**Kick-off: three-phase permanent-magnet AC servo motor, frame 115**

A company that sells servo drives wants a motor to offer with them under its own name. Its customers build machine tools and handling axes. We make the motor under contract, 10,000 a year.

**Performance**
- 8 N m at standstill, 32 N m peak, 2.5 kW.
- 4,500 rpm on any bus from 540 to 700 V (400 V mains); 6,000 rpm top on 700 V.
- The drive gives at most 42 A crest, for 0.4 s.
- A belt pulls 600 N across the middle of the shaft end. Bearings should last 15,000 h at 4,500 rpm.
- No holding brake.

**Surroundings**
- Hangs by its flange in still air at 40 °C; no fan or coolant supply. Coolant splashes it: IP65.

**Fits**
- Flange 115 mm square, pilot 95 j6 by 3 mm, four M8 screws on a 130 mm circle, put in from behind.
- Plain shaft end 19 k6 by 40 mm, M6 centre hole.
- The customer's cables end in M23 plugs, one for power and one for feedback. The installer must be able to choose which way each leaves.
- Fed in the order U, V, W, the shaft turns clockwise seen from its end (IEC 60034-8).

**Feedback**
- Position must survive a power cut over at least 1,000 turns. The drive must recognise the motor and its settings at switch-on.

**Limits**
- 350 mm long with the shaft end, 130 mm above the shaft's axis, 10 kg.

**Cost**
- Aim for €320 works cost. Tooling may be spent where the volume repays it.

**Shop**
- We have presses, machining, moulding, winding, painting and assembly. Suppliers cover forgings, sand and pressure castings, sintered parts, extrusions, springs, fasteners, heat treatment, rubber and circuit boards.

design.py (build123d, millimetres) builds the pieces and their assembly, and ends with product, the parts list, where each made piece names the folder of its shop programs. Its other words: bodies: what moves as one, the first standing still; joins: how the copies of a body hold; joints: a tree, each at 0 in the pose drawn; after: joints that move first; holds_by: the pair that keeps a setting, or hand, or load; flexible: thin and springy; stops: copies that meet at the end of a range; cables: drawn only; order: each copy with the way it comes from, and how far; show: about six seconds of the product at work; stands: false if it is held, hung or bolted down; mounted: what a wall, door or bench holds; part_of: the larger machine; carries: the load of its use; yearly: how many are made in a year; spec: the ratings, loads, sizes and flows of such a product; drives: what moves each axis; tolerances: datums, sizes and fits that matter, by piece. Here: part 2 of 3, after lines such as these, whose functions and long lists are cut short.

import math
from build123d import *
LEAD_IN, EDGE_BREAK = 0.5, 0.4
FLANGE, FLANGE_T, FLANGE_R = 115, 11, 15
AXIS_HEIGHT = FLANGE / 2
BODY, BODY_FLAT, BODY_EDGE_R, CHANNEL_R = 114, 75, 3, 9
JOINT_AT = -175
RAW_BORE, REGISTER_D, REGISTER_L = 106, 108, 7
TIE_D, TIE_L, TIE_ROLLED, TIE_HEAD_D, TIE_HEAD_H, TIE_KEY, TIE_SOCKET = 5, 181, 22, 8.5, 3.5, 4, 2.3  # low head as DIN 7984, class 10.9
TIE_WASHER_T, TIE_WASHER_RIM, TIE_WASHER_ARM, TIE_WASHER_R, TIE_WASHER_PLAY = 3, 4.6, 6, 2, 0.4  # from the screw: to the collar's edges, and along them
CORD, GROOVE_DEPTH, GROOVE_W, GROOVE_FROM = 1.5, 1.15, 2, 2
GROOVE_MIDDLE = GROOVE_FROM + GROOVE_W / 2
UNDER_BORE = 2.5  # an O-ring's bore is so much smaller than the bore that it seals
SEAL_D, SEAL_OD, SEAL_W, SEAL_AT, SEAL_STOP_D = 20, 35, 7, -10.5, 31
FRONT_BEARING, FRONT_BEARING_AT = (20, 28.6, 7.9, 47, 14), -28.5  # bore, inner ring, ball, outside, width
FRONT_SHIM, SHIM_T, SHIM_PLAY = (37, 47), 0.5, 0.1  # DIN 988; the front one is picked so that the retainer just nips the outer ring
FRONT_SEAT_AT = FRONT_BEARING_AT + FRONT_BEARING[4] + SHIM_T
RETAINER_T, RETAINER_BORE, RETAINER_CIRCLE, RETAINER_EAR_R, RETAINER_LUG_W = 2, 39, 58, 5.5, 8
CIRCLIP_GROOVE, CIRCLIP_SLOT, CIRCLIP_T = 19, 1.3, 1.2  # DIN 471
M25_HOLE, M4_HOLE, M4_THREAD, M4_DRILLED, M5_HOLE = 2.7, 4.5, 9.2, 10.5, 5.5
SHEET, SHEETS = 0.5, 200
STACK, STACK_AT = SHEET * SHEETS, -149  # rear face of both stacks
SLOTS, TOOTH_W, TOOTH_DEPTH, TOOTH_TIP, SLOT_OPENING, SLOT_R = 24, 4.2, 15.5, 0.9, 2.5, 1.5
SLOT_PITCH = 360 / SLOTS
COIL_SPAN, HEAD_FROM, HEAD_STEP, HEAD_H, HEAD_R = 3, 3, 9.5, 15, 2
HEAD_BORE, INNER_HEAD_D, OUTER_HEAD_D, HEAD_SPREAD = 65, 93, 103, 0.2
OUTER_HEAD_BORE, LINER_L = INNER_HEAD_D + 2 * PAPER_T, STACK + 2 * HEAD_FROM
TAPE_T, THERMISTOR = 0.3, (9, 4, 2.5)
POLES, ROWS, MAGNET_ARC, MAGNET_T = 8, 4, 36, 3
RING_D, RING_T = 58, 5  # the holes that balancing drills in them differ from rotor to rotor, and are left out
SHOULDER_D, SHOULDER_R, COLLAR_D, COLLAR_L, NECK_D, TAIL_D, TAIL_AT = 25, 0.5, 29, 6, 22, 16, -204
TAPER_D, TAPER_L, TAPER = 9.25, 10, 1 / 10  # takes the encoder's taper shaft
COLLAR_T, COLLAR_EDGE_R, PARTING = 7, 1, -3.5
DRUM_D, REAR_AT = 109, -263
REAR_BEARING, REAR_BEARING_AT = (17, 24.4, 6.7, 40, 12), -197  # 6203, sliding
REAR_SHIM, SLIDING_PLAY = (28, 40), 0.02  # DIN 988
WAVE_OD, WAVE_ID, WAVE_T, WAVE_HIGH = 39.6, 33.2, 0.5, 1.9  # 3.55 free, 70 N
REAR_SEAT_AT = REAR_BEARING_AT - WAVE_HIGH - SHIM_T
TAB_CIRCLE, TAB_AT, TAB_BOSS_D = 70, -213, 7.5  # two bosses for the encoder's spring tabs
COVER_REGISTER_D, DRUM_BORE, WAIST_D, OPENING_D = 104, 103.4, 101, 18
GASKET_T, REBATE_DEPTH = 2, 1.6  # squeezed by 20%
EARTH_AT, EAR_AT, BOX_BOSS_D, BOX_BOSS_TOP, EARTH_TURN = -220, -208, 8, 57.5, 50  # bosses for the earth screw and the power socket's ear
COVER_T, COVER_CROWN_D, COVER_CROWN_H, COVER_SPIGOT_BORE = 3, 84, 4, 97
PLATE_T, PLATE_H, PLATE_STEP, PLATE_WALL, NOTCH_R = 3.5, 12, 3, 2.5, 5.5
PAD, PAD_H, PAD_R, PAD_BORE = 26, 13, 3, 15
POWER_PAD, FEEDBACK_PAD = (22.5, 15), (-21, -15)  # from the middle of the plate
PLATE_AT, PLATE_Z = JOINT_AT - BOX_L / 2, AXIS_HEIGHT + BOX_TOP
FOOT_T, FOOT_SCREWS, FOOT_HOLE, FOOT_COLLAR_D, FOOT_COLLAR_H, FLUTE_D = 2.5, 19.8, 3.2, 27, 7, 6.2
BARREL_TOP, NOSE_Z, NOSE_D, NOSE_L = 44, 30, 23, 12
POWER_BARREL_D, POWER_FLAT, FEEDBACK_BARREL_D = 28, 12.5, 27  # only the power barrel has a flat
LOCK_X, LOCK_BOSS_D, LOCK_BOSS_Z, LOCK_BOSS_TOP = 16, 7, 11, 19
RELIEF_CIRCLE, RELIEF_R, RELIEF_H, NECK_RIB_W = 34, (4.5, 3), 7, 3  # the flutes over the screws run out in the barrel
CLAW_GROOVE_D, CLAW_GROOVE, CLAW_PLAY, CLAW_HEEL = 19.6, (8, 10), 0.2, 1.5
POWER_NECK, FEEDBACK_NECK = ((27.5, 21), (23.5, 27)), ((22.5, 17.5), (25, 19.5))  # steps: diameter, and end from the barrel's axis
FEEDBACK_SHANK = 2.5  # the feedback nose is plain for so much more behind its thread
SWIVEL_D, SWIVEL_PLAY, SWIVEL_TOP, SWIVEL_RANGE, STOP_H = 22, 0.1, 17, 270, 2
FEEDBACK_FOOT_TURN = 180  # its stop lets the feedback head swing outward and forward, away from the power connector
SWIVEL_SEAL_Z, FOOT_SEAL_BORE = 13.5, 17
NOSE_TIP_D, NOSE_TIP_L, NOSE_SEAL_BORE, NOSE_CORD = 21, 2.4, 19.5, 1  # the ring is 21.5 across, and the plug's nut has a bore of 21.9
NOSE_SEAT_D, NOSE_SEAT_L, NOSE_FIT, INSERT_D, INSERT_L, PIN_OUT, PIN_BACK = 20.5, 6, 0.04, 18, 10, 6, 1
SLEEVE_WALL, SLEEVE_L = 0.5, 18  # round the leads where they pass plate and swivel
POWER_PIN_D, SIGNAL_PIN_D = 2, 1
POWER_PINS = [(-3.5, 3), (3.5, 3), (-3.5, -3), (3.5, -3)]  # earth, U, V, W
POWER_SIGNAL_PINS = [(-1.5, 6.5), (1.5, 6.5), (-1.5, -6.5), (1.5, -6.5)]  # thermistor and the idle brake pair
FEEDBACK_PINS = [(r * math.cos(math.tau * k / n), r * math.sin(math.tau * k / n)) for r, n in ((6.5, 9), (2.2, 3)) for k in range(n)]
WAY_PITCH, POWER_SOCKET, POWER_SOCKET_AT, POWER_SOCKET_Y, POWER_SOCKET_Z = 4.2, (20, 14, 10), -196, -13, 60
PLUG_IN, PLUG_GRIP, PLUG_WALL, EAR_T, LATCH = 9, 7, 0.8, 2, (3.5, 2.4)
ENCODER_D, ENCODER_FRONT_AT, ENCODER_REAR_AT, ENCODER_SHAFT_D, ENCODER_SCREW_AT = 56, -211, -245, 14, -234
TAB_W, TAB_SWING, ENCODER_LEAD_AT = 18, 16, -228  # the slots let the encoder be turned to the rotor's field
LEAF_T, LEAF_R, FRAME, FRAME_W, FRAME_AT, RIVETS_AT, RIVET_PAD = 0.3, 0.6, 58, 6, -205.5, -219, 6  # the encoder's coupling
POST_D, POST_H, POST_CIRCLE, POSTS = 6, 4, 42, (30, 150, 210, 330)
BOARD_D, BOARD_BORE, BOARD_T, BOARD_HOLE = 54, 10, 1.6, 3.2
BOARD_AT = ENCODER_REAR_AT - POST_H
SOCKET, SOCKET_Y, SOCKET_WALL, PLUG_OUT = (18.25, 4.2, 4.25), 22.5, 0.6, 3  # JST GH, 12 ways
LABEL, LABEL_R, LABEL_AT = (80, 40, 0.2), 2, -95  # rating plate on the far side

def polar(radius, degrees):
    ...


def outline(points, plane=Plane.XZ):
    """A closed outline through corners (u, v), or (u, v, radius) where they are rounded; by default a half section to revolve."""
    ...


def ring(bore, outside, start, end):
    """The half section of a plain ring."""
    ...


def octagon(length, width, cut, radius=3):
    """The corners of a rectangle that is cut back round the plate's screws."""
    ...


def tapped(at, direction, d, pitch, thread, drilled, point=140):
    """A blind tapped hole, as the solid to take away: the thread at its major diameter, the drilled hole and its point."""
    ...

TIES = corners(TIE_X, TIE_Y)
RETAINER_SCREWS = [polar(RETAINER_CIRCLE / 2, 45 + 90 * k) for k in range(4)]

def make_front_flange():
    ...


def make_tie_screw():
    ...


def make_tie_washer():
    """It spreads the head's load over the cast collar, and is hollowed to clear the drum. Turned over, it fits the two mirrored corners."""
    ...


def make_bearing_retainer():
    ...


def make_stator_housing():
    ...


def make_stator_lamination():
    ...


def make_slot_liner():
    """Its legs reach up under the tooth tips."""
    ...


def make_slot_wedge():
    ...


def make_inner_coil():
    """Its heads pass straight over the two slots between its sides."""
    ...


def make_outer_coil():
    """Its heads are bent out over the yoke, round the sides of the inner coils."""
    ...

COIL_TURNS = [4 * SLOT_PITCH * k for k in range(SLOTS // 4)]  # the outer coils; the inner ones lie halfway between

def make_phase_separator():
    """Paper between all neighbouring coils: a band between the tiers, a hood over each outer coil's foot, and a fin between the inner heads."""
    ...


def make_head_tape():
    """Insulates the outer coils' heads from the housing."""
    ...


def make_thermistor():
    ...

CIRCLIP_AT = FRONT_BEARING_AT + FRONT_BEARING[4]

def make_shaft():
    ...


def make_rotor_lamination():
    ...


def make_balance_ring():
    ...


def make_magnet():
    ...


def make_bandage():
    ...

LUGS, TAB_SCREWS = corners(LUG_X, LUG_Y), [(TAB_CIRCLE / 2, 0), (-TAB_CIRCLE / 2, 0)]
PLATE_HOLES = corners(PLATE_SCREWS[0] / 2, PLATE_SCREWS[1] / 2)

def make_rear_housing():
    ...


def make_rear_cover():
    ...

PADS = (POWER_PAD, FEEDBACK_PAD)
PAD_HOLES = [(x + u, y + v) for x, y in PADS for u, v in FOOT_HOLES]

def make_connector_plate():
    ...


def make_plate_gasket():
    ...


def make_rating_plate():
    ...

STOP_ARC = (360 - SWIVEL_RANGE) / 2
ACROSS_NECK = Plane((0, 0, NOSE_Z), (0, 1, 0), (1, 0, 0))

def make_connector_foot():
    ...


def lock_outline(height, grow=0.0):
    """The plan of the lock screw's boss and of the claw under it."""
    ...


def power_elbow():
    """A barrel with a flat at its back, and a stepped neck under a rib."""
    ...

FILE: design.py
def feedback_elbow():
    """A round barrel, and a slim neck that ends in a collar."""
    (neck_d, neck_end), (collar_d, collar_end) = FEEDBACK_NECK
    with BuildPart() as elbow:
        revolve(outline([(0, FOOT_COLLAR_H), (FEEDBACK_BARREL_D / 2, FOOT_COLLAR_H), (FEEDBACK_BARREL_D / 2, BARREL_TOP, 0.6), (0, BARREL_TOP)]), Axis.Z)
        with BuildSketch(ACROSS_NECK):
            Circle(neck_d / 2)
        extrude(amount=neck_end)
        with BuildSketch(ACROSS_NECK.offset(neck_end)):
            Circle(collar_d / 2)
        extrude(amount=collar_end - neck_end)
        chamfer(elbow.edges().group_by(Axis.X)[-1], 0.6)
    return elbow.part


def connector_head(elbow, end):
    """The elbow with its flutes, the lock screw's boss, the swivel's bore and stop, and the nose's seat at the neck's end."""
    with BuildPart() as head:
        add(elbow)
        with Locations((0, 0, FOOT_COLLAR_H)), PolarLocations(RELIEF_CIRCLE / 2, 4, 45):
            Cone(*RELIEF_R, RELIEF_H, align=(Align.CENTER, Align.CENTER, Align.MIN), mode=Mode.SUBTRACT)
        extrude(lock_outline(LOCK_BOSS_Z), LOCK_BOSS_TOP - LOCK_BOSS_Z)
        extrude(lock_outline(LOCK_BOSS_Z, CLAW_PLAY / 2), FOOT_COLLAR_H - LOCK_BOSS_Z, mode=Mode.SUBTRACT)
        with Locations((-LOCK_X, 0, LOCK_BOSS_TOP)):
            Hole(M25_HOLE / 2, LOCK_BOSS_TOP - LOCK_BOSS_Z)
        revolve(outline([(0, FOOT_COLLAR_H), (SWIVEL_D / 2 + 1, FOOT_COLLAR_H), (SWIVEL_D / 2, FOOT_COLLAR_H + 1.5), (SWIVEL_D / 2, BARREL_TOP - 2.5), (0, BARREL_TOP - 2.5)]), Axis.Z, mode=Mode.SUBTRACT)
        revolve(ring(SWIVEL_D - 4, SWIVEL_D + 1, SWIVEL_TOP + 0.2, SWIVEL_TOP + STOP_H + 1).rotate(Axis.Z, 180 - STOP_ARC), Axis.Z, STOP_ARC)
        with BuildSketch(ACROSS_NECK):
            Circle(INSERT_D / 2)
        extrude(amount=end, mode=Mode.SUBTRACT)
        with BuildSketch(ACROSS_NECK.offset(end)):
            Circle(NOSE_SEAT_D / 2)
        extrude(amount=-NOSE_SEAT_L, mode=Mode.SUBTRACT)
    return head.part


def make_power_connector_head():
    return connector_head(power_elbow(), POWER_NECK[-1][1])


def make_feedback_connector_head():
    return connector_head(feedback_elbow(), FEEDBACK_NECK[-1][1])


def make_lock_claw():
    """The lock screw draws it up between its heel on the boss and its toe in the foot's groove, which presses the head down on the foot."""
    low, high = FOOT_COLLAR_H + CLAW_PLAY, LOCK_BOSS_Z - CLAW_PLAY
    toe, skirt, heel = CLAW_GROOVE_D / 2 + CLAW_PLAY, SWIVEL_D / 2 + CLAW_PLAY, LOCK_X + LOCK_BOSS_D / 2 - CLAW_HEEL
    with BuildPart() as claw:
        extrude(lock_outline(low), LOCK_BOSS_Z - low)
        revolve(outline([(0, low), (skirt, low), (skirt, CLAW_GROOVE[0] + 2 * CLAW_PLAY), (toe, CLAW_GROOVE[0] + 2 * CLAW_PLAY), (toe, CLAW_GROOVE[1]), (skirt, CLAW_GROOVE[1]),
                         (skirt, high), (heel, high), (heel, LOCK_BOSS_Z), (0, LOCK_BOSS_Z)]), Axis.Z, mode=Mode.SUBTRACT)
        with Locations((-LOCK_X, 0)):
            Cylinder(1.25, 2 * LOCK_BOSS_TOP, mode=Mode.SUBTRACT)
    return claw.part


NOSE_SEAL_Z = NOSE_L - NOSE_TIP_L / 2 - 0.1


def connector_nose(tip, shank=0.0):
    """M23 x 1 outside; its shoulder on the head lies at z = -shank. tip: the corners (r, z) from the thread's start to the end face."""
    r, bore, seat = NOSE_D / 2, INSERT_D / 2, (NOSE_SEAT_D + NOSE_FIT) / 2
    with BuildPart() as nose:
        revolve(outline([(bore, -shank - NOSE_SEAT_L), (seat, -shank - NOSE_SEAT_L), (seat, -shank), (r, -shank), (r, 1.2), (r - 0.7, 1.5), (r - 0.7, 2.7), (r, 3.2),
                         *tip, (bore + LEAD_IN, NOSE_L), (bore, NOSE_L - LEAD_IN)]), Axis.Z)
    return nose.part


def make_power_nose():
    land, floor, root, half = NOSE_TIP_D / 2, NOSE_SEAL_BORE / 2, NOSE_L - NOSE_TIP_L, 0.65 * NOSE_CORD
    return connector_nose([(NOSE_D / 2, root - 0.6), (land, root), (land, NOSE_SEAL_Z - half), (floor, NOSE_SEAL_Z - half), (floor, NOSE_SEAL_Z + half), (land, NOSE_SEAL_Z + half), (land, NOSE_L)])


def make_feedback_nose():
    """Its seal is in the cable's plug."""
    return connector_nose([(NOSE_D / 2, NOSE_L - 0.8), (NOSE_D / 2 - 0.8, NOSE_L)], FEEDBACK_SHANK)


def contact_insert(power_pins, signal_pins):
    with BuildPart() as insert:
        with BuildSketch():
            Circle(INSERT_D / 2)
            for pins, d in ((power_pins, POWER_PIN_D), (signal_pins, SIGNAL_PIN_D)):
                for pin in pins:
                    with Locations(pin):
                        Circle(d / 2, mode=Mode.SUBTRACT)
        extrude(amount=INSERT_L)
        with Locations((0, INSERT_D / 2 - 0.8, INSERT_L + 2)):
            Box(2, 1.4, 4)  # the key for the cable's plug
    return insert.part


def make_power_insert():
    return contact_insert(POWER_PINS, POWER_SIGNAL_PINS)


def make_feedback_insert():
    return contact_insert([], FEEDBACK_PINS)


def contact_pin(d):
    with BuildPart() as pin:
        revolve(outline([(0, -PIN_BACK), (d / 2, -PIN_BACK), (d / 2, INSERT_L + PIN_OUT, 0.4 * d), (0, INSERT_L + PIN_OUT)]), Axis.Z)
    return pin.part


def make_power_pin():
    return contact_pin(POWER_PIN_D)


def make_signal_pin():
    return contact_pin(SIGNAL_PIN_D)


def make_lead_sleeve():
    with BuildPart() as sleeve:
        revolve(ring(PAD_BORE - 2 * SLEEVE_WALL, PAD_BORE, 0, SLEEVE_L), Axis.Z)
    return sleeve.part


# Power socket and plug: x = 0 is the socket's end on the winding's side, and its mouth faces -x; their contacts are left out


def make_power_socket():
    length, width, height = POWER_SOCKET
    with BuildPart() as socket:
        Box(length, width, height, align=(Align.MAX, Align.CENTER, Align.CENTER))
        with BuildSketch(Plane.XY.offset(BOX_BOSS_TOP - POWER_SOCKET_Z)):
            with Locations((EAR_AT - POWER_SOCKET_AT, -POWER_SOCKET_Y)):
                Circle(BOX_BOSS_D / 2)
                Rectangle(BOX_BOSS_D, -POWER_SOCKET_Y, align=(Align.CENTER, Align.MAX))
                Circle(M4_HOLE / 2, mode=Mode.SUBTRACT)
        extrude(amount=EAR_T)
        with Locations((2 - length, 0, height / 2)):  # the catch for the plug's latch
            Box(1.5, LATCH[0], 1, align=(Align.MIN, Align.CENTER, Align.MIN))
        extrude(plug_outline(0.05), PLUG_IN, mode=Mode.SUBTRACT)
    return socket.part


def plug_outline(play=0.0):
    """The plug's nose in the socket's mouth; one cut corner keys it."""
    y, z = POWER_SOCKET[1] / 2 - PLUG_WALL + play, POWER_SOCKET[2] / 2 - PLUG_WALL + play
    return outline([(-y, -z), (y - 1.5, -z), (y, 1.5 - z), (y, z), (-y, z)], Plane.YZ.offset(-POWER_SOCKET[0]))


def make_power_plug():
    length, width, height = POWER_SOCKET
    top, roof = height / 2, height / 2 + LATCH[1]
    with BuildPart() as plug:
        with Locations((-length, 0, 0)):
            Box(PLUG_GRIP, width, height, align=(Align.MAX, Align.CENTER, Align.CENTER))
        extrude(plug_outline(), PLUG_IN)
        latch = [(-PLUG_GRIP, top), (1 - PLUG_GRIP, top), (1 - PLUG_GRIP, roof - 1), (3.55, roof - 1), (3.55, top + 0.4), (4.3, top + 0.4), (6, roof - 0.6), (6, roof), (-PLUG_GRIP, roof)]
        extrude(outline([(x - length, z) for x, z in latch]), LATCH[0] / 2, both=True)
    return plug.part


# Encoder: z = 0 is the large end of its taper


def make_encoder_body():
    front, rear = ENCODER_FRONT_AT - TAIL_AT, ENCODER_REAR_AT - TAIL_AT
    with BuildPart() as body:
        revolve(outline([(ENCODER_SHAFT_D / 2 + 0.05, front), (ENCODER_D / 2 - 1, front), (ENCODER_D / 2 - 1, front - 10), (ENCODER_D / 2, front - 11),
                         (ENCODER_D / 2, rear, 1.5), (ENCODER_SHAFT_D / 2 + 0.05, rear)]), Axis.Z)
        with BuildSketch(Plane.XY.offset(rear)):
            with Locations(*BOARD_SCREWS):
                Circle(POST_D / 2)
        extrude(amount=-POST_H)
        with Locations((0, ENCODER_D / 2 - 2, RIVETS_AT - TAIL_AT), (0, 2 - ENCODER_D / 2, RIVETS_AT - TAIL_AT)):
            Box(TAB_W, FRAME - ENCODER_D + 4, RIVET_PAD)  # the coupling's legs are riveted to these pads
        with Locations((0, -ENCODER_D / 2, ENCODER_LEAD_AT - TAIL_AT)):
            Cylinder(3, 3, rotation=(90, 0, 0))  # the grommet of its lead
        add([tapped((x, y, rear - POST_H), (0, 0, 1), 3, 0.5, 8, 9) for x, y in BOARD_SCREWS], mode=Mode.SUBTRACT)
    return body.part


def make_encoder_shaft():
    seat, rear = ENCODER_SCREW_AT - TAIL_AT, ENCODER_REAR_AT - TAIL_AT + 1
    with BuildPart() as shaft:
        revolve(outline([(M5_HOLE / 2, TAPER_L), ((TAPER_D - TAPER * TAPER_L) / 2, TAPER_L), (TAPER_D / 2, 0), (TAPER_D / 2, -1.5), (ENCODER_SHAFT_D / 2, -1.5),
                         (ENCODER_SHAFT_D / 2, rear), (4.6, rear), (4.6, seat), (M5_HOLE / 2, seat)]), Axis.Z)
    return shaft.part


def make_encoder_coupling():
    """A frame clear of the encoder's face, with two legs to the encoder and two to the housing. It is stiff against turning;
    the frame's four arms yield along the axis (under 15 N/mm), and each pair of legs across it (under 150 N/mm)."""
    face, tab, side, root = FRAME_AT - TAIL_AT, TAB_AT - TAIL_AT, FRAME / 2, FRAME / 2 - LEAF_R - 0.4
    outside, inside = [(root, face), (side + LEAF_T, face, LEAF_R + LEAF_T)], [(side, face - LEAF_T, LEAF_R), (root, face - LEAF_T)]
    leg_end, tab_root = RIVETS_AT - RIVET_PAD / 2 - TAIL_AT, side + 2
    with BuildPart() as coupling:
        with BuildSketch(Plane.XY.offset(face)):
            Polygon(*[p[:2] for p in octagon(2 * root, 2 * root, root - TAB_W / 2)], align=None)
            offset(amount=-FRAME_W, mode=Mode.SUBTRACT)
        extrude(amount=-LEAF_T)
        for turn in (0, 180):
            to_encoder = outline([*outside, (side + LEAF_T, leg_end), (side, leg_end), *inside])
            to_housing = outline([*outside, (side + LEAF_T, tab, LEAF_R), (tab_root, tab), (tab_root, tab - LEAF_T), (side, tab - LEAF_T, LEAF_R + LEAF_T), *inside])
            extrude(to_encoder.rotate(Axis.Z, turn + 90), TAB_W / 2, both=True)
            extrude(to_housing.rotate(Axis.Z, turn), TAB_W / 2, both=True)
            with BuildSketch(Plane.XY.offset(tab).rotated((0, 0, turn))):
                add(outline([(tab_root, -TAB_W / 2), (TAB_CIRCLE / 2 + 5, -TAB_W / 2, 3), (TAB_CIRCLE / 2 + 5, TAB_W / 2, 3), (tab_root, TAB_W / 2)], Plane.XY))
                SlotArc(Edge.make_circle(TAB_CIRCLE / 2, start_angle=-TAB_SWING / 2, end_angle=TAB_SWING / 2), FOOT_HOLE, mode=Mode.SUBTRACT)
            extrude(amount=-LEAF_T)
    return coupling.part


BOARD_SCREWS = [polar(POST_CIRCLE / 2, angle) for angle in POSTS]


def make_memory_board():
    with BuildPart() as board:
        with BuildSketch():
            Circle(BOARD_D / 2)
            Circle(BOARD_BORE / 2, mode=Mode.SUBTRACT)  # lets a key reach the encoder's screw
            with Locations(*BOARD_SCREWS):
                Circle(BOARD_HOLE / 2, mode=Mode.SUBTRACT)
        extrude(amount=BOARD_T)
    return board.part


def make_board_socket():
    """Its mouth is at y = 0 and faces +y."""
    w, depth, h = SOCKET
    with BuildPart() as socket:
        Box(w, depth, h, align=(Align.CENTER, Align.MAX, Align.MIN))
        with Locations((0, 0, SOCKET_WALL)):
            Box(w - 2 * SOCKET_WALL, depth - SOCKET_WALL, h - 2 * SOCKET_WALL, align=(Align.CENTER, Align.MAX, Align.MIN), mode=Mode.SUBTRACT)
            Box(3, depth - SOCKET_WALL, h, align=(Align.CENTER, Align.MAX, Align.MIN), mode=Mode.SUBTRACT)
    return socket.part


def make_harness_plug():
    w, depth, h = SOCKET
    with BuildPart() as plug:
        with Locations((0, PLUG_OUT, SOCKET_WALL)):
            Box(w - 2 * SOCKET_WALL, depth - SOCKET_WALL + PLUG_OUT, h - 2 * SOCKET_WALL, align=(Align.CENTER, Align.MAX, Align.MIN))
            Box(3, depth - SOCKET_WALL + PLUG_OUT, h - SOCKET_WALL, align=(Align.CENTER, Align.MAX, Align.MIN))  # its key
    return plug.part


# Standard parts


def screw(d, length, head, key):
    """head: the corners (r, z) of the head's half section, from its rim to its top."""
    top = head[-1][1]
    with BuildPart() as part:
        revolve(outline([(0, -length), (0.38 * d, -length), (d / 2, 0.12 * d - length), (d / 2, 0), *head, (0, top)]), Axis.Z)
        with BuildSketch(Plane.XY.offset(top)):
            RegularPolygon(key / 2, 6, major_radius=False)
        extrude(amount=-0.55 * top, mode=Mode.SUBTRACT)
    return part.part


def cap_screw(d, length, head_d, key):
    return screw(d, length, [(head_d / 2, 0), (head_d / 2, 0.9 * d), (0.45 * head_d, d)], key)


def button_screw(d, length, key):
    return screw(d, length, [(0.95 * d, 0), (0.95 * d, 0.08 * d), (0.85 * d, 0.24 * d), (0.65 * d, 0.42 * d), (0.4 * d, 0.55 * d)], key)


def make_encoder_screw():
    return cap_screw(5, 50, 8.5, 4)


def make_cover_screw():
    return cap_screw(4, 10, 7, 3)


def make_retainer_screw():
    return button_screw(4, 10, 2.5)


def make_earth_screw():
    return button_screw(4, 8, 2.5)


def make_connector_screw():
    return button_screw(3, 8, 2)


def make_lock_screw():
    return cap_screw(2.5, 12, 4.5, 2)


def ball_track(pitch, ball, width):
    with BuildSketch(Plane.XZ) as track:
        with Locations((pitch / 2, width / 2)):
            Circle(ball / 2)
    return track.sketch


def bearing_inner_ring(bore, inner, ball, outside, width):
    """With its eight balls in their cage."""
    pitch = (bore + outside) / 2
    with BuildPart() as part:
        revolve(ring(bore, inner, 0, width), Axis.Z)
        chamfer(part.edges().filter_by(GeomType.CIRCLE).group_by(SortBy.RADIUS)[0], 0.6)
        revolve(ball_track(pitch + 0.3, ball, width), Axis.Z, mode=Mode.SUBTRACT)
        revolve(ring(pitch - 2, pitch + 2, width / 2 - 0.6, width / 2 + 0.6), Axis.Z)
        with Locations((0, 0, width / 2)), PolarLocations(pitch / 2, 8):
            Sphere(ball / 2)
    return part.part


def bearing_outer_ring(bore, inner, ball, outside, width):
    """With its two seals."""
    shoulder = bore + outside - inner
    with BuildPart() as part:
        revolve(ring(shoulder, outside, 0, width), Axis.Z)
        chamfer(part.edges().filter_by(GeomType.CIRCLE).group_by(SortBy.RADIUS)[-1], 0.6)
        for start in (0.4, width - 1.2):
            revolve(ring(inner + 0.3, shoulder, start, start + 0.8), Axis.Z)
        revolve(ball_track((bore + outside) / 2, ball + 0.04, width), Axis.Z, mode=Mode.SUBTRACT)
    return part.part


def shim(bore, outside):
    with BuildPart() as part:
        revolve(ring(bore, outside - SHIM_PLAY, 0, SHIM_T), Axis.Z)
    return part.part


def o_ring(bore, cord=CORD):
    with BuildPart() as part:
        Torus((bore + cord) / 2, cord / 2)
    return part.part


def make_shaft_seal():
    """Its open side, with the garter spring, faces +z."""
    r, h, w = SEAL_D / 2, (SEAL_OD - SEAL_D) / 2, SEAL_W
    case = [(0.93, 0), (1, 0.1), (1, 0.9), (0.93, 1), (0.76, 1), (0.72, 0.95), (0.72, 0.28)]
    lip = [(0.3, 0.28), (0.25, 0.42), (0.3, 0.56), (0.3, 0.76), (0.36, 0.8), (0.36, 0.88), (0.3, 0.95), (0.23, 0.95), (0, 0.72), (0.205, 0.28), (0.22, 0)]
    with BuildPart() as seal:
        with BuildSketch(Plane.XZ):
            Polygon(*[(r + a * h, b * w) for a, b in case], *[(r + a * w, b * w) for a, b in lip], align=None)
            with Locations((r + 0.34 * w, 0.66 * w)):
                Circle(0.07 * w)
        revolve(axis=Axis.Z)
    return seal.part


def make_circlip():
    inner, lug, back, gap, hole = CIRCLIP_GROOVE / 2, 4, 2.6, 3.6, 2
    across = (gap + lug) / 2
    with BuildPart() as circlip:
        with BuildSketch():
            with Locations((0, 0.2 * back)):
                Circle(inner + 0.8 * back)
            with Locations((-across, -0.6 * inner), (across, -0.6 * inner)):
                Rectangle(lug, inner + lug, align=(Align.CENTER, Align.MAX))
            Circle(inner + lug, mode=Mode.INTERSECT)
            Circle(inner, mode=Mode.SUBTRACT)
            Rectangle(gap, inner + 2 * lug, align=(Align.CENTER, Align.MAX), mode=Mode.SUBTRACT)
            down = math.sqrt((inner + lug - hole) ** 2 - across**2)
            with Locations((-across, -down), (across, -down)):
                Circle(hole / 2, mode=Mode.SUBTRACT)
        extrude(amount=CIRCLIP_T)
    return circlip.part


def make_wave_spring():
    wave = (WAVE_HIGH - WAVE_T) / 2
    rims = [Edge.make_spline([(*polar(d / 2, a), wave + wave * math.cos(math.radians(3 * a))) for a in range(0, 360, 10)], periodic=True) for d in (WAVE_ID, WAVE_OD)]
    with BuildPart() as spring:
        extrude(Face.make_surface_from_curves(*rims), amount=WAVE_T, dir=(0, 0, 1))
    return spring.part


TERMINAL_T, TERMINAL_BARREL, TERMINAL_L = 0.8, 4, 12  # DIN 46234, M4
LOCK_WASHER_BORE, LOCK_WASHER_D, LOCK_WASHER_T = 4.1, 7.6, 0.9  # DIN 127 B, pressed flat


def make_earth_lock_washer():
    with BuildPart() as washer:
        revolve(ring(LOCK_WASHER_BORE, LOCK_WASHER_D, 0, LOCK_WASHER_T), Axis.Z, 354)
    return washer.part


def make_earth_terminal():
    with BuildPart() as terminal:
        with BuildSketch():
            Circle(4)
            Rectangle(7.6, 0.85 * TERMINAL_BARREL, align=(Align.MIN, Align.CENTER))
            Circle(2.15, mode=Mode.SUBTRACT)
        extrude(amount=TERMINAL_T)
        with BuildSketch(Plane.YZ.offset(7)):
            with Locations((0, TERMINAL_BARREL / 2)):
                Circle(TERMINAL_BARREL / 2)
                Circle(TERMINAL_BARREL / 2 - TERMINAL_T, mode=Mode.SUBTRACT)
        extrude(amount=TERMINAL_L - 7)
    return terminal.part


def on_axis(at, x=0.0, y=0.0, turn=0.0, back=False):
    """The place of a piece on the motor's axis, or beside it; back: its z points to the rear."""
    return Location(Plane((at, x, AXIS_HEIGHT + y), (0, 1, 0), (1, 0, 0))) * Rot(0, 0, turn) * Rot(0, 180 * back, 0)


def on_pad(pad, z=0.0):
    return Pos(PLATE_AT + pad[0], pad[1], PLATE_Z + PAD_H + z) * Rot(0, 0, 180)


def in_nose(pad, reach, along=0.0, x=0.0, y=0.0):
    return on_pad(pad) * Location(Plane((reach + along, x, NOSE_Z + y), (0, 1, 0), (1, 0, 0)))


STACK_MIDDLE, STACK_ENDS = STACK_AT + STACK / 2, (on_axis(STACK_AT + STACK), on_axis(STACK_AT, back=True))
SLOT_TURNS = [SLOT_PITCH * (k + 0.5) for k in range(SLOTS)]
ROW_TURNS = [SLOT_PITCH / ROWS * row for row in range(ROWS)]
THERMISTOR_TURN, THERMISTOR_R = 30, 39.5
CONNECTORS = ((POWER_PAD, POWER_NECK[-1][1]), (FEEDBACK_PAD, FEEDBACK_NECK[-1][1] + FEEDBACK_SHANK))
ON_EARTH = Pos(EARTH_AT, 0, AXIS_HEIGHT + BOX_BOSS_TOP) * Rot(0, 0, EARTH_TURN)
IN_BOX = Pos(POWER_SOCKET_AT, POWER_SOCKET_Y, AXIS_HEIGHT + POWER_SOCKET_Z)
ON_BOARD = [on_axis(BOARD_AT - BOARD_T, turn=turn, back=True) * Pos(0, SOCKET_Y, 0) for turn in (0, 180)]

if __name__ == "__main__":
    stator_lamination, rotor_lamination, magnet = make_stator_lamination(), make_rotor_lamination(), make_magnet()
    liner, wedge, inner_coil, outer_coil, separator = make_slot_liner(), make_slot_wedge(), make_inner_coil(), make_outer_coil(), make_phase_separator()
    balance_ring, housing_seal, foot_seal, swivel_seal = make_balance_ring(), o_ring(REGISTER_D - UNDER_BORE), o_ring(FOOT_SEAL_BORE), o_ring(SWIVEL_D - UNDER_BORE)
    foot, claw, lock_screw, power_pin, signal_pin = make_connector_foot(), make_lock_claw(), make_lock_screw(), make_power_pin(), make_signal_pin()
    tie_screw, tie_washer, m4_cap, m4_button, m3_button = make_tie_screw(), make_tie_washer(), make_cover_screw(), make_retainer_screw(), make_connector_screw()
    socket, plug, sleeve, tape, short_m4 = make_board_socket(), make_harness_plug(), make_lead_sleeve(), make_head_tape(), make_earth_screw()
    assembly = Compound(children=[
        on_axis(-FLANGE_T) * make_stator_housing(),  # Stator housing-1
        on_axis(0) * make_front_flange(),  # Front flange-1
        on_axis(JOINT_AT) * make_rear_housing(),  # Rear housing-1
        on_axis(REAR_AT) * make_rear_cover(),  # Rear cover-1
        Pos(PLATE_AT, 0, PLATE_Z) * make_connector_plate(),  # Connector plate-1
        Pos(PLATE_AT, 0, PLATE_Z - REBATE_DEPTH) * make_plate_gasket(),  # Plate gasket-1
        Pos(LABEL_AT, BODY / 2, AXIS_HEIGHT) * Rot(-90, 0, 0) * make_rating_plate(),  # Rating plate-1
        *[on_axis(at) * housing_seal for at in (-FLANGE_T - GROOVE_MIDDLE, JOINT_AT + GROOVE_MIDDLE)],  # Housing O-ring
        on_axis(REAR_AT + GROOVE_MIDDLE) * o_ring(COVER_REGISTER_D - UNDER_BORE),  # Cover O-ring-1
        *[on_axis(STACK_AT + SHEET * k, turn=SLOT_TURNS[0]) * stator_lamination for k in range(SHEETS)],  # Stator lamination
        *[on_axis(STACK_MIDDLE, turn=turn) * liner for turn in SLOT_TURNS],  # Slot liner
        *[on_axis(STACK_MIDDLE, turn=turn) * wedge for turn in SLOT_TURNS],  # Slot wedge
        *[on_axis(STACK_MIDDLE, turn=turn) * outer_coil for turn in COIL_TURNS],  # Outer stator coil
        *[on_axis(STACK_MIDDLE, turn=turn + 2 * SLOT_PITCH) * inner_coil for turn in COIL_TURNS],  # Inner stator coil
        *[place * separator for place in STACK_ENDS],  # Phase separator
        *[place * tape for place in STACK_ENDS],  # Head tape
        on_axis(STACK_AT - HEAD_H, *polar(THERMISTOR_R, THERMISTOR_TURN), THERMISTOR_TURN - 90, back=True) * make_thermistor(),  # Thermistor-1
        on_axis(0) * make_shaft(),  # Shaft-1
        *[on_axis(STACK_AT + STACK - SHEET * (k + 1), turn=MAGNET_ARC / 2 + ROW_TURNS[-1 - k * ROWS // SHEETS]) * rotor_lamination for k in range(SHEETS)],  # Rotor lamination
        *[on_axis(at) * balance_ring for at in (STACK_AT + STACK, STACK_AT - RING_T)],  # Balance ring
        *[on_axis(STACK_AT + STACK / ROWS * row, turn=360 / POLES * k + ROW_TURNS[row]) * magnet for row in range(ROWS) for k in range(POLES)],  # Rotor magnet
        on_axis(STACK_AT) * make_bandage(),  # Rotor bandage-1
        on_axis(SEAL_AT) * make_shaft_seal(),  # Shaft seal-1
        on_axis(CIRCLIP_AT) * make_circlip(),  # Circlip-1
        on_axis(FRONT_SEAT_AT - SHIM_T) * shim(*FRONT_SHIM),  # Front shim-1
        on_axis(FRONT_BEARING_AT) * bearing_inner_ring(*FRONT_BEARING),  # Front bearing inner ring-1
        on_axis(FRONT_BEARING_AT) * bearing_outer_ring(*FRONT_BEARING),  # Front bearing outer ring-1
        on_axis(FRONT_BEARING_AT - RETAINER_T) * make_bearing_retainer(),  # Bearing retainer-1
        *[on_axis(FRONT_BEARING_AT - RETAINER_T, x, y, back=True) * m4_button for x, y in RETAINER_SCREWS],  # Retainer screw with thread lock
        on_axis(REAR_BEARING_AT) * bearing_inner_ring(*REAR_BEARING),  # Rear bearing inner ring-1
        on_axis(REAR_BEARING_AT) * bearing_outer_ring(*REAR_BEARING),  # Rear bearing outer ring-1
        on_axis(REAR_BEARING_AT - WAVE_HIGH) * make_wave_spring(),  # Wave spring-1
        on_axis(REAR_SEAT_AT) * shim(*REAR_SHIM),  # Rear shim-1
        *[on_axis(JOINT_AT - COLLAR_T - TIE_WASHER_T / 2, x, y, 180 * (y < 0), back=x * y < 0) * tie_washer for x, y in TIES],  # Tie washer
        *[on_axis(JOINT_AT - COLLAR_T - TIE_WASHER_T, x, y, back=True) * tie_screw for x, y in TIES],  # Tie screw
        on_axis(TAIL_AT) * make_encoder_body(),  # Encoder body-1
        on_axis(TAIL_AT) * make_encoder_shaft(),  # Encoder shaft-1
        on_axis(TAIL_AT) * make_encoder_coupling(),  # Encoder coupling-1
        on_axis(ENCODER_SCREW_AT, back=True) * make_encoder_screw(),  # Encoder screw with thread lock-1
        *[on_axis(TAB_AT - LEAF_T, x, y, back=True) * m3_button for x, y in TAB_SCREWS],  # Coupling screw with thread lock
        on_axis(BOARD_AT, back=True) * make_memory_board(),  # Memory board-1
        *[place * socket for place in ON_BOARD],  # Board socket
        *[place * plug for place in ON_BOARD],  # Harness plug
        *[on_axis(BOARD_AT - BOARD_T, x, y, back=True) * m3_button for x, y in BOARD_SCREWS],  # Board screw with thread lock
        *[on_axis(REAR_AT - COVER_T, x, y, back=True) * m4_cap for x, y in LUGS],  # Cover screw with thread lock
        ON_EARTH * make_earth_terminal(),  # Earth terminal-1
        ON_EARTH * Pos(0, 0, TERMINAL_T) * make_earth_lock_washer(),  # Earth lock washer-1
        ON_EARTH * Pos(0, 0, TERMINAL_T + LOCK_WASHER_T) * short_m4,  # Earth screw-1
        IN_BOX * make_power_socket(),  # Power socket-1
        IN_BOX * make_power_plug(),  # Power plug-1
        Pos(EAR_AT, 0, AXIS_HEIGHT + BOX_BOSS_TOP + EAR_T) * short_m4,  # Socket screw-1
        *[Pos(PLATE_AT + x, y, PLATE_Z + PLATE_T) * m4_cap for x, y in PLATE_HOLES],  # Plate screw with thread lock
        *[Pos(PLATE_AT + x, y, PLATE_Z + PAD_H + FOOT_T) * m3_button for x, y in PAD_HOLES],  # Connector screw with thread lock
        *[on_pad(pad) * Rot(0, 0, turn) * foot for pad, turn in zip(PADS, (0, FEEDBACK_FOOT_TURN))],  # Connector foot
        *[on_pad(pad, GROOVE_DEPTH / 2) * foot_seal for pad in PADS],  # Foot O-ring
        *[on_pad(pad, SWIVEL_SEAL_Z) * swivel_seal for pad in PADS],  # Swivel O-ring
        *[on_pad(pad, PLATE_H - PLATE_WALL - PAD_H) * sleeve for pad in PADS],  # Lead sleeve
        *[on_pad(pad) * claw for pad in PADS],  # Lock claw
        *[on_pad(pad) * Pos(-LOCK_X, 0, LOCK_BOSS_TOP) * lock_screw for pad in PADS],  # Lock screw
        on_pad(POWER_PAD) * make_power_connector_head(),  # Power connector head-1
        on_pad(FEEDBACK_PAD) * make_feedback_connector_head(),  # Feedback connector head-1
        in_nose(*CONNECTORS[0]) * make_power_nose(),  # Power nose-1
        in_nose(*CONNECTORS[1]) * make_feedback_nose(),  # Feedback nose-1
        in_nose(*CONNECTORS[0], NOSE_SEAL_Z) * o_ring(NOSE_SEAL_BORE, NOSE_CORD),  # Nose O-ring-1
        in_nose(*CONNECTORS[0], -NOSE_SEAT_L) * make_power_insert(),  # Power insert-1
        in_nose(*CONNECTORS[1], -NOSE_SEAT_L) * make_feedback_insert(),  # Feedback insert-1
        *[in_nose(*CONNECTORS[0], -NOSE_SEAT_L, *pin) * power_pin for pin in POWER_PINS],  # Power pin
        *[in_nose(*CONNECTORS[0], -NOSE_SEAT_L, *pin) * signal_pin for pin in POWER_SIGNAL_PINS],  # Signal pin
        *[in_nose(*CONNECTORS[1], -NOSE_SEAT_L, *pin) * signal_pin for pin in FEEDBACK_PINS],  # Signal pin
    ])


def copies(piece, count):
    return [f"{piece}-{k + 1}" for k in range(count)]


def spot(at, x=0.0, y=0.0):
    """A point of the product from its place along the axis, and across and above it."""
    return [at, x, AXIS_HEIGHT + y]


def thread(d, pitch, start, end, male=False):
    return {"male": male, "d": d, "pitch": pitch, "from": list(start), "to": list(end)}


def put(names, way, travel):
    return {"put": [names] if isinstance(names, str) else list(names), "from": way, "travel": travel}


def laid(names, how):
    return {"put": [names] if isinstance(names, str) else list(names), "in_place": how}


FRONT, REAR, UP, DOWN = [1, 0, 0], [-1, 0, 0], [0, 0, 1], [0, 0, -1]
BLACK = "#2b2d35 paint"
CONNECTOR = "M23 angled connector, swivels 270 degrees, on a 19.8 flange, sold as a kit of foot, head with lock claw, insert and crimp pins; power insert 630 V 30 A, signal insert 12 x 7 A; IP67"
ENCODER = "optical multiturn absolute encoder 56 mm, 512 sine periods, 4096 turns, EnDat clock and data, 9.25 taper shaft, spring tab coupling for 0.5 of end play, 5 V 0.1 A, 115 C, with overheat warning"
BEARING_GRADE = "clearance C3, FKM lips, polyurea grease for 160 C"  # the k5 seats and the warm rotor take up the extra clearance
BEARING_6204, BEARING_6203 = f"deep-groove ball bearing 6204-2RS, 20 x 47 x 14, {BEARING_GRADE}", f"deep-groove ball bearing 6203-2RS, 17 x 40 x 12, {BEARING_GRADE}"
TOP_RPM = 6000  # on a 700 V bus; it works at up to 4,500
WIRE = "enamelled copper wire 2 x 0.9, class F, 23 turns"
STATOR_SHEETS, ROTOR_SHEETS = copies("Stator lamination", SHEETS), copies("Rotor lamination", SHEETS)
LINERS, WEDGES, MAGNETS = copies("Slot liner", SLOTS), copies("Slot wedge", SLOTS), copies("Rotor magnet", POLES * ROWS)

OUTER_COILS, INNER_COILS = copies("Outer stator coil", len(COIL_TURNS)), copies("Inner stator coil", len(COIL_TURNS))
COIL_IN_SLOT = [coil for k, inner in enumerate(INNER_COILS) for coil in (inner, OUTER_COILS[k], OUTER_COILS[(k + 1) % len(OUTER_COILS)], inner)]
SIGNAL_PINS = copies("Signal pin", len(POWER_SIGNAL_PINS) + len(FEEDBACK_PINS))
POWER_CONTACTS = ["Power insert-1", *copies("Power pin", len(POWER_PINS)), *SIGNAL_PINS[:len(POWER_SIGNAL_PINS)]]
FEEDBACK_CONTACTS = ["Feedback insert-1", *SIGNAL_PINS[len(POWER_SIGNAL_PINS):]]
POWER_HEAD = ["Power connector head-1", "Power nose-1", "Nose O-ring-1", "Lock claw-1", "Lock screw-1", *POWER_CONTACTS]
FEEDBACK_HEAD = ["Feedback connector head-1", "Feedback nose-1", "Lock claw-2", "Lock screw-2", *FEEDBACK_CONTACTS]
FEEDBACK_RANGE = [-FEEDBACK_FOOT_TURN, SWIVEL_RANGE - FEEDBACK_FOOT_TURN]


def rotor_segment(k):
    """The steps for one of the rotor's four like segments, counted from the front: its sheets are bonded, its eight magnets slide in
    between the nubs with their glue, and the press turns it to its step by two pins and pushes it on the shaft."""
    name, count, row = f"rotor segment {k + 1}", SHEETS // ROWS, ROWS - 1 - k
    first, *rest = ROTOR_SHEETS[count * k:count * (k + 1)]
    steps = [{"put": [first]}, *[put(sheet, REAR, 2) for sheet in rest], put(MAGNETS[POLES * row:POLES * (row + 1)], REAR, 30)]
    return {"group": name, "steps": steps}, put("@" + name, REAR, 160 - k * STACK / ROWS)


# Cables: the body they are fixed to, a point and the direction there
HEAD_FACE, TWIST_L = STACK_AT - HEAD_H, 16
POWER_FOOT, FEEDBACK_FOOT = (on_pad(pad).position for pad in PADS)
PHASE_STARTS = (-30, 30, 90)  # the first coils of U, V and W; fed in that order, the shaft turns clockwise seen from its end, as IEC 60034-8 has it
PHASE_LEADS = (("brown", (2, 0), POWER_PINS[1]), ("black", (1, 0), POWER_PINS[2]), ("grey", (2, 1), POWER_PINS[3]))  # colour, way in the socket, pin
EARTH_WAY, THERMISTOR_WAYS = (0, 0), ((0, 1), (1, 1))
BAND_R = {True: (HEAD_BORE + INNER_HEAD_D) / 4, False: OUTER_HEAD_BORE / 2 + 1.5}  # where links leave inner and outer coils


def cable(d, colour, *through):
    return {"d": d, "finish": f"{colour} plastic", "through": [[body, list(point), list(Vector(way).normalized())] for body, point, way in through]}


def in_socket(way, along=0.0):
    """Where a lead meets the socket or, further along, the plug; way: its column from the box's middle outward, and its row from below."""
    return (IN_BOX * Pos(-along, WAY_PITCH * (1 - way[0]), WAY_PITCH * (way[1] - 0.5))).position


def to_power_pin(way, pin):
    """From the plug round a loop that lets the plate be lifted, up through the foot and round the head's bend.
    The leads lie straight at half the swivel's travel, so their drawn twist is the most that they get."""
    (column, row), plug = way, in_socket(way, POWER_SOCKET[0] + PLUG_GRIP)
    offset_at = lambda share: Vector(0.8 * pin[1], -pin[0]).rotate(Axis.Z, (share - 1) * SWIVEL_RANGE / 2)
    twist = [(body, POWER_FOOT + offset_at(share) + (0, 0, TWIST_L * share - 1), way_up) for body, share, way_up in
             (("stator", 0, UP), ("power head", 0.5, Vector(UP) + Vector(UP).cross(offset_at(0.5)) * 3 / TWIST_L), ("power head", 1, UP))]
    return [("stator", plug, REAR), ("stator", (plug.X - 8 - 2.6 * column, 1, plug.Z - 1.5 * (row + 1)), (0, 1, 0.1)),
            ("stator", (EAR_AT - 3, POWER_FOOT.Y + 3.4 * column + 1.5 * row - 3.6, PLATE_Z + 2 + 2.4 * row), FRONT), *twist,
            ("power head", in_nose(*CONNECTORS[0], -NOSE_SEAT_L - PIN_BACK, *pin).position, REAR)]


def from_winding(angle, radius, way, proud=0.0):
    """Off the rear winding head, in a loose arc over the hub, and up through the front window to the socket."""
    (column, row), socket = way, in_socket(way)
    over = (angle + 100) / 2
    return [("stator", spot(HEAD_FACE - proud, *polar(radius, angle)), REAR), ("stator", spot(HEAD_FACE - 16 + 3 * row, *polar(31 + 3 * column, over)), (-0.2, *polar(1, over + 90))),
            ("stator", (socket.X + 7.5 + 2.6 * row, socket.Y + 1.5, socket.Z - 9), UP), ("stator", socket, REAR)]


def link(start, end, lift, side=-1):
    """A sleeved link on the rear winding head, from the end of the coil at one angle to the start (side -1) or the end of the coil at another."""
    ends = [(start + 12, BAND_R[start % 60 > 0]), (end + 12 * side, BAND_R[end % 60 > 0])]
    places = [(*ends[0], 0, -0.5), ((ends[0][0] + ends[1][0]) / 2, (ends[0][1] + ends[1][1]) / 2, lift, 0), (*ends[1], 0, 0.5)]
    return cable(1.6, "#d9c27a", *[("stator", spot(HEAD_FACE - up, *polar(r, a)), (dip, *polar(1, a + 90))) for a, r, up, dip in places])


PLUG_ENDS = [(place * Pos(0, PLUG_OUT, SOCKET[2] / 2)).position for place in ON_BOARD]
LOOP_R = (ENCODER_LEAD_AT - PLUG_ENDS[1].X) / 2

product = {
    "name": "AC servo motor, frame 115, 8 N m",
    "yearly": 10000,
    "part_of": "machine tool or handling axis",
    "stands": False,
    "mounted": ["Front flange-1"],
    "pieces": {
        "Front flange": {"folder": "front_flange", "material": "aluminium A380", "finish": "aluminium", "inside": "#7d7f80 aluminium"},
        "Stator housing": {"folder": "stator_housing", "material": "aluminium 6061-T6", "finish": BLACK},
        "Rear housing": {"folder": "rear_housing", "material": "aluminium A380", "finish": BLACK},
        "Rear cover": {"folder": "rear_cover", "material": "aluminium A380", "finish": BLACK},
        "Connector plate": {"folder": "connector_plate", "material": "aluminium A380", "finish": BLACK},
        "Plate gasket": {"folder": "plate_gasket", "material": "rubber FKM", "finish": "black rubber"},
        "Rating plate": {"folder": "rating_plate", "material": "PET", "finish": "light grey plastic"},
        "Stator lamination": {"folder": "stator_lamination", "material": "electrical steel M400-50A", "finish": "steel"},
        "Slot liner": {"folder": "slot_liner", "material": "PET", "finish": "#efe6cc plastic"},
        "Slot wedge": {"folder": "slot_wedge", "material": "PET", "finish": "#efe6cc plastic"},
        "Shaft": {"folder": "shaft", "material": "steel C45", "finish": "blackened steel"},
        "Rotor lamination": {"folder": "rotor_lamination", "material": "electrical steel M400-50A", "finish": "steel"},
        "Balance ring": {"folder": "balance_ring", "material": "aluminium 6061-T6", "finish": "aluminium"},
        "Bearing retainer": {"folder": "bearing_retainer", "material": "steel DC01", "finish": "zinc steel"},
        "Tie screw": {"folder": "tie_screw", "material": "bolt steel 23MnB4", "finish": "#2b2d35 zinc steel",
                      "threads": [thread(TIE_D, 0.8, (0, 0, TIE_ROLLED - TIE_L), (0, 0, -TIE_L), True)]},
        "Tie washer": {"folder": "tie_washer", "material": "steel C45", "finish": "#2b2d35 zinc steel"},
        "Memory board": {"folder": "memory_board", "material": "FR4", "finish": "green plastic"},
        # Only the wire is bought: the maker winds the coils, which are drawn as solid bundles
        "Outer stator coil": {"bought": WIRE + ", long coil", "material": "copper", "finish": "copper", "grams": 84},
        "Inner stator coil": {"bought": WIRE + ", short coil", "material": "copper", "finish": "copper", "grams": 80},
        "Phase separator": {"bought": "aramid insulating paper strip 0.25, class H", "material": "card", "finish": "#efe6cc plastic", "grams": 1.8, "flexible": True},
        "Head tape": {"bought": "glass cloth insulating tape 0.15, class F, two layers", "material": "glass fibre epoxy", "finish": "#efe6cc plastic", "grams": 2.5},
        "Thermistor": {"bought": "winding thermistor, trips at 155 C, in a polyester sleeve", "material": "PET", "finish": "white plastic", "grams": 1},
        "Rotor magnet": {"bought": "NdFeB arc magnet N38UH, R27 x 3 x 25, 36 degrees, nickel plated", "material": "NdFeB", "finish": "nickel", "grams": 10},
        "Rotor bandage": {"bought": "resin-impregnated glass banding tape 0.2, two layers", "material": "glass fibre epoxy", "finish": "#b9b66a plastic", "grams": 14},
        # Balls and cage go with a bearing's inner ring, the seals with its outer ring
        "Front bearing inner ring": {"bought": BEARING_6204, "material": "bearing steel 100Cr6", "finish": "bright steel", "grams": 48},
        "Front bearing outer ring": {"bought": BEARING_6204, "material": "bearing steel 100Cr6", "finish": "bright steel", "grams": 60},
        "Rear bearing inner ring": {"bought": BEARING_6203, "material": "bearing steel 100Cr6", "finish": "bright steel", "grams": 29},
        "Rear bearing outer ring": {"bought": BEARING_6203, "material": "bearing steel 100Cr6", "finish": "bright steel", "grams": 37},
        "Front shim": {"bought": "shim ring 37 x 47 x 0.5, steel, DIN 988", "material": "steel", "finish": "bright steel", "grams": 2.6},
        "Rear shim": {"bought": "shim ring 28 x 40 x 0.5, steel, DIN 988", "material": "steel", "finish": "bright steel", "grams": 2.5},
        "Wave spring": {"bought": "wave spring washer for bearing 6203, 39.6 x 33.2 x 0.5, 70 N", "material": "spring steel", "finish": "bright steel", "grams": 1.4, "flexible": True},
        "Circlip": {"bought": "shaft circlip DIN 471 20 x 1.2, groove 19 x 1.3", "material": "spring steel", "finish": "blackened spring steel", "grams": 1.3},
        "Shaft seal": {"bought": "rotary shaft seal 20 x 35 x 7, type A, fkm", "material": "rubber FKM", "finish": "#3a2622 rubber", "grams": 10},
        "Housing O-ring": {"bought": "ORING 105.5x1.5", "material": "rubber FKM"},
        "Cover O-ring": {"bought": "ORING 101.5x1.5", "material": "rubber FKM"},
        "Foot O-ring": {"bought": "ORING 17x1.5", "material": "rubber FKM"},
        "Swivel O-ring": {"bought": "ORING 19.5x1.5", "material": "rubber FKM"},
        "Nose O-ring": {"bought": "ORING 19.5x1", "material": "rubber FKM", "finish": "#4f9a55 rubber"},
        "Retainer screw with thread lock": {"bought": "ISO7380 M4x10"},
        "Earth screw": {"bought": "ISO7380 M4x8"},
        "Socket screw": {"bought": "ISO7380 M4x8"},
        "Lock screw": {"bought": "ISO4762 M2.5x12", "finish": BLACK},
        "Earth lock washer": {"bought": "spring lock washer M4, DIN 127 B, 4.1 x 7.6 x 0.9", "material": "zinc steel", "finish": "zinc steel", "grams": 0.2},
        "Cover screw with thread lock": {"bought": "ISO4762 M4x10", "finish": BLACK},
        "Plate screw with thread lock": {"bought": "ISO4762 M4x10", "finish": BLACK},
        "Connector screw with thread lock": {"bought": "ISO7380 M3x8", "finish": BLACK},
        "Board screw with thread lock": {"bought": "ISO7380 M3x8"},
        "Coupling screw with thread lock": {"bought": "ISO7380 M3x8"},
        "Encoder screw with thread lock": {"bought": "ISO4762 M5x50"},
        "Lead sleeve": {"bought": "silicone insulating sleeving 14 x 0.5, class H", "material": "silicone", "finish": "#a5482f rubber", "grams": 0.5},
        "Earth terminal": {"bought": "bare crimp ring terminal M4, 1.5-2.5 mm2", "material": "copper, tinned", "finish": "tin", "grams": 0.7},
        "Encoder body": {"bought": ENCODER, "material": "aluminium", "finish": "aluminium", "grams": 205,
                         "threads": [thread(3, 0.5, (x, y, BOARD_AT - TAIL_AT), (x, y, BOARD_AT - TAIL_AT + 8)) for x, y in BOARD_SCREWS]},
        "Encoder shaft": {"bought": ENCODER, "material": "stainless steel", "finish": "bright steel", "grams": 37},
        "Encoder coupling": {"bought": ENCODER, "material": "spring steel", "finish": "bright steel", "grams": 5},
        "Board socket": {"bought": "JST GH socket SM12B-GHS-TB, 12 ways, 1 A", "material": "PA6", "finish": "white plastic", "grams": 0.3},
        "Harness plug": {"bought": "JST GH plug GHR-12V-S, 12 ways, 1 A, keyed", "material": "PBT-GF30", "finish": "white plastic", "grams": 0.3},
        "Power socket": {"bought": "crimp socket with mounting ear, 6 ways at 4.2, 600 V 20 A, 125 C, keyed", "material": "PA6-GF30 V0", "finish": "white plastic", "grams": 4},
        "Power plug": {"bought": "crimp plug with latch, 6 ways at 4.2, 600 V 20 A, 125 C, keyed", "material": "PA6 V0", "finish": "white plastic", "grams": 3},
        "Connector foot": {"bought": CONNECTOR, "material": "zinc", "finish": BLACK, "grams": 29},
        "Power connector head": {"bought": CONNECTOR, "material": "zinc", "finish": BLACK, "grams": 78},
        "Feedback connector head": {"bought": CONNECTOR, "material": "zinc", "finish": BLACK, "grams": 56},
        "Lock claw": {"bought": CONNECTOR, "material": "steel", "finish": BLACK, "grams": 1.5,
                      "threads": [thread(2.5, 0.45, (-LOCK_X, 0, LOCK_BOSS_Z - CLAW_PLAY), (-LOCK_X, 0, FOOT_COLLAR_H + CLAW_PLAY))]},
        "Power nose": {"bought": CONNECTOR, "material": "brass", "finish": "#8f8a66 brass", "grams": 17},
        "Feedback nose": {"bought": CONNECTOR, "material": "brass", "finish": "#8f8a66 brass", "grams": 22},
        "Power insert": {"bought": CONNECTOR, "material": "PA6-GF30 V0", "finish": "black plastic", "grams": 3.6},
        "Feedback insert": {"bought": CONNECTOR, "material": "PA6-GF30 V0", "finish": "black plastic", "grams": 3.7},
        "Power pin": {"bought": CONNECTOR, "material": "brass", "finish": "gold", "grams": 0.45},
        "Signal pin": {"bought": CONNECTOR, "material": "brass", "finish": "gold", "grams": 0.11},
    },
    "bodies": {
        "stator": ["Front flange-1"],
        "rotor": ["Shaft-1", *ROTOR_SHEETS, *MAGNETS, "Rotor bandage-1", *copies("Balance ring", 2), "Circlip-1", "Front bearing inner ring-1", "Rear bearing inner ring-1",
                  "Encoder shaft-1", "Encoder screw with thread lock-1"],
        "power head": POWER_HEAD,
        "feedback head": FEEDBACK_HEAD,
    },
    "joins": [
        *[[a, b, "glue"] for stack in (STATOR_SHEETS, ROTOR_SHEETS) for a, b in zip(stack, stack[1:])],  # bonding varnish
        *[[sheet, "Stator housing-1", "press"] for sheet in STATOR_SHEETS],
        *[[piece, "Shaft-1", "press"] for piece in (*ROTOR_SHEETS, *copies("Balance ring", 2), "Front bearing inner ring-1", "Rear bearing inner ring-1")],
        *[[liner, STATOR_SHEETS[SHEETS // 2], "glue"] for liner in LINERS],  # impregnating resin bonds each liner to all sheets
        *[[piece, coil, "glue"] for coil, liner, wedge in zip(COIL_IN_SLOT, LINERS, WEDGES) for piece in (liner, wedge)],
        *[[separator, coil, "glue"] for separator in copies("Phase separator", 2) for coil in OUTER_COILS + INNER_COILS],
        *[[tape, coil, "glue"] for tape in copies("Head tape", 2) for coil in OUTER_COILS],
        ["Thermistor-1", INNER_COILS[0], "glue"],
        *[[magnet, ROTOR_SHEETS[SHEETS - SHEETS // ROWS * (k // POLES) - SHEETS // ROWS // 2], "glue"] for k, magnet in enumerate(MAGNETS)],
        *[[magnet, "Rotor bandage-1", "glue"] for magnet in MAGNETS],
        ["Shaft seal-1", "Front flange-1", "press"],
        *[[sleeve, "Connector plate-1", "press"] for sleeve in copies("Lead sleeve", 2)],
        *[[*head[:2], "press"] for head in (POWER_HEAD, FEEDBACK_HEAD)],  # the noses come pressed in
        ["Circlip-1", "Shaft-1", "snap"],
        ["Power plug-1", "Power socket-1", "snap"],
        ["Rating plate-1", "Stator housing-1", "glue"],
        *[[socket, "Memory board-1", "solder"] for socket in copies("Board socket", 2)],
        *[[plug, socket, "press"] for plug, socket in zip(copies("Harness plug", 2), copies("Board socket", 2))],  # they latch
    ],
    "joints": [
        {"name": "shaft", "type": "hinge", "on": "stator", "moves": "rotor", "at": spot(0), "axis": FRONT},
        # With its lock screw eased, a head is turned by hand against its O-ring's friction; the claw then clamps it.
        {"name": "power swivel", "type": "hinge", "on": "stator", "moves": "power head", "at": list(on_pad(POWER_PAD, SWIVEL_SEAL_Z).position), "axis": DOWN,
         "range": [0, SWIVEL_RANGE], "holds_by": ["Swivel O-ring-1", "Power connector head-1"]},
        {"name": "feedback swivel", "type": "hinge", "on": "stator", "moves": "feedback head", "at": list(on_pad(FEEDBACK_PAD, SWIVEL_SEAL_Z).position), "axis": DOWN,
         "range": FEEDBACK_RANGE, "after": {"power swivel": 180}, "holds_by": ["Swivel O-ring-2", "Feedback connector head-1"]},
    ],
    "stops": [*[{"joint": "power swivel", "at": end, "between": [POWER_HEAD[0], "Connector foot-1"]} for end in (0, SWIVEL_RANGE)],
              *[{"joint": "feedback swivel", "at": end, "between": [FEEDBACK_HEAD[0], "Connector foot-2"]} for end in FEEDBACK_RANGE]],
    "drives": [{"joint": "shaft", "by": [INNER_COILS[0], MAGNETS[0]], "rated": 8, "peak": 32, "speed": 6 * TOP_RPM, "brake": False}],
    # Power: the drive's inverter (540 to 700 V bus; crest currents of 10.4 A at standstill and 42 A for 0.4 s) reaches the three
    #   phases through the power connector's 2 mm pins, the power plug and socket and 1.5 mm2 leads; four coils lie in series in
    #   each phase, and the phases meet in star. Their 92 turns give 0.77 N m/A and 66 V per 1,000 rpm.
    # Earth: the fourth 2 mm pin, through the same plug to a screw of its own in the rear housing.
    # Thermistor: two 1 mm pins of the power connector and two ways of the plug, read by the drive. No brake: its two pins stay free.
    # Feedback: 5 V, 0.15 A from the drive, with the sine, cosine, data and clock pairs and the memory's two lines, through the
    #   feedback connector and the shielded harness to the memory board, and from there through the encoder's lead.
    #   The encoder works down to 3.6 V, so it needs no sense pair. Its overheat warning goes over the data pair, and stops the drive.
    # The stop circuit and the fuses are the drive's.
    # The harness is drawn as one cable; behind the insert its twelve cores fan out to the pins, and its shield goes to the shell
    "cables": [
        *[cable(2.4, colour, *from_winding(first - 12, BAND_R[True], way)) for first, (colour, way, _) in zip(PHASE_STARTS, PHASE_LEADS)],
        *[cable(2.4, colour, *to_power_pin(way, pin)) for colour, way, pin in (*PHASE_LEADS, ("#9bbf30", EARTH_WAY, POWER_PINS[0]))],
        cable(2.4, "#9bbf30", ("stator", (ON_EARTH * Pos(TERMINAL_L - 1, 0, TERMINAL_BARREL / 2)).position, (*polar(1, EARTH_TURN), 0)),
              ("stator", in_socket(EARTH_WAY) + (-1, 21, -1), FRONT), ("stator", in_socket(EARTH_WAY) + (10, 10, 0), (0, -1, 0)), ("stator", in_socket(EARTH_WAY), REAR)),
        *[cable(1, "white", *from_winding(THERMISTOR_TURN + 2 * pin[0], THERMISTOR_R, way, THERMISTOR[2])) for way, pin in zip(THERMISTOR_WAYS, POWER_SIGNAL_PINS)],
        *[cable(1, "white", *to_power_pin(way, pin)) for way, pin in zip(THERMISTOR_WAYS, POWER_SIGNAL_PINS)],
        *[link(first + 90 * k, first + 90 * (k + 1), 2 + 1.7 * phase) for phase, first in enumerate(PHASE_STARTS) for k in range(3)],
        *[link(first + 270, first + 330, 7, 1) for first in PHASE_STARTS[:2]],  # the star point
        cable(4.5, "grey", ("stator", PLUG_ENDS[0], UP), ("stator", FEEDBACK_FOOT + (1.5, 0, 0), UP), ("feedback head", FEEDBACK_FOOT + (1.5, 0, SWIVEL_TOP - 3), UP),
              ("feedback head", in_nose(*CONNECTORS[1], -NOSE_SEAT_L - PIN_BACK).position, REAR)),
        cable(3, "grey", ("stator", spot(ENCODER_LEAD_AT, 0, -ENCODER_D / 2 - 1.5), DOWN), ("stator", spot(ENCODER_LEAD_AT - LOOP_R, 0, -ENCODER_D / 2 - 1.5 - LOOP_R), REAR),
              ("stator", PLUG_ENDS[1], UP)),
    ],
    "order": [
        {"put": [STATOR_SHEETS[0]]},
        *[put(sheet, FRONT, 2) for sheet in STATOR_SHEETS[1:]],
        put(LINERS, FRONT, 110),  # the inserting machine forms and cuts each liner, and pushes it into its slot
        # The coils are wound on a former; one stroke draws their wires in through the slot openings and pushes the wedges
        # in behind them, and only then are the heads formed
        put(WEDGES, FRONT, 110),
        *[laid(coil, "wound") for coil in OUTER_COILS],
        laid(copies("Phase separator", 2), "wound"),
        *[laid(coil, "wound") for coil in INNER_COILS],
        put("Thermistor-1", REAR, 10),
        laid(copies("Head tape", 2), "wound"),
        put("Stator housing-1", FRONT, 150),  # warmed to 180 C, over the wound stator with its notch to the far side; the encoder takes up what it is turned
        {"group": "rotor and flange", "steps": [
            {"put": ["Shaft-1"]},
            put("Balance ring-1", REAR, 170),  # each ring is warmed to 200 C, and slides over the knurl without touching it
            *[step for k in range(ROWS) for step in rotor_segment(k)],
            put("Balance ring-2", REAR, 60),
            laid("Rotor bandage-1", "wound"),  # the magnets are magnetised once it has cured
            put(["Rear bearing inner ring-1", "Rear bearing outer ring-1"], REAR, 25),
            {"group": "flange", "steps": [
                {"put": ["Front flange-1"]},
                put("Front shim-1", REAR, 20),
                put(["Front bearing inner ring-1", "Front bearing outer ring-1"], REAR, 20),
                put("Bearing retainer-1", REAR, 10),
                put(copies("Retainer screw with thread lock", 4), REAR, 15),
                put("Housing O-ring-1", REAR, 20)]},
            put("@flange", FRONT, 75),  # pressed on by a sleeve that reaches the inner ring through the seal's bore
            put("Circlip-1", FRONT, 60)]},
        put("@rotor and flange", FRONT, 200),
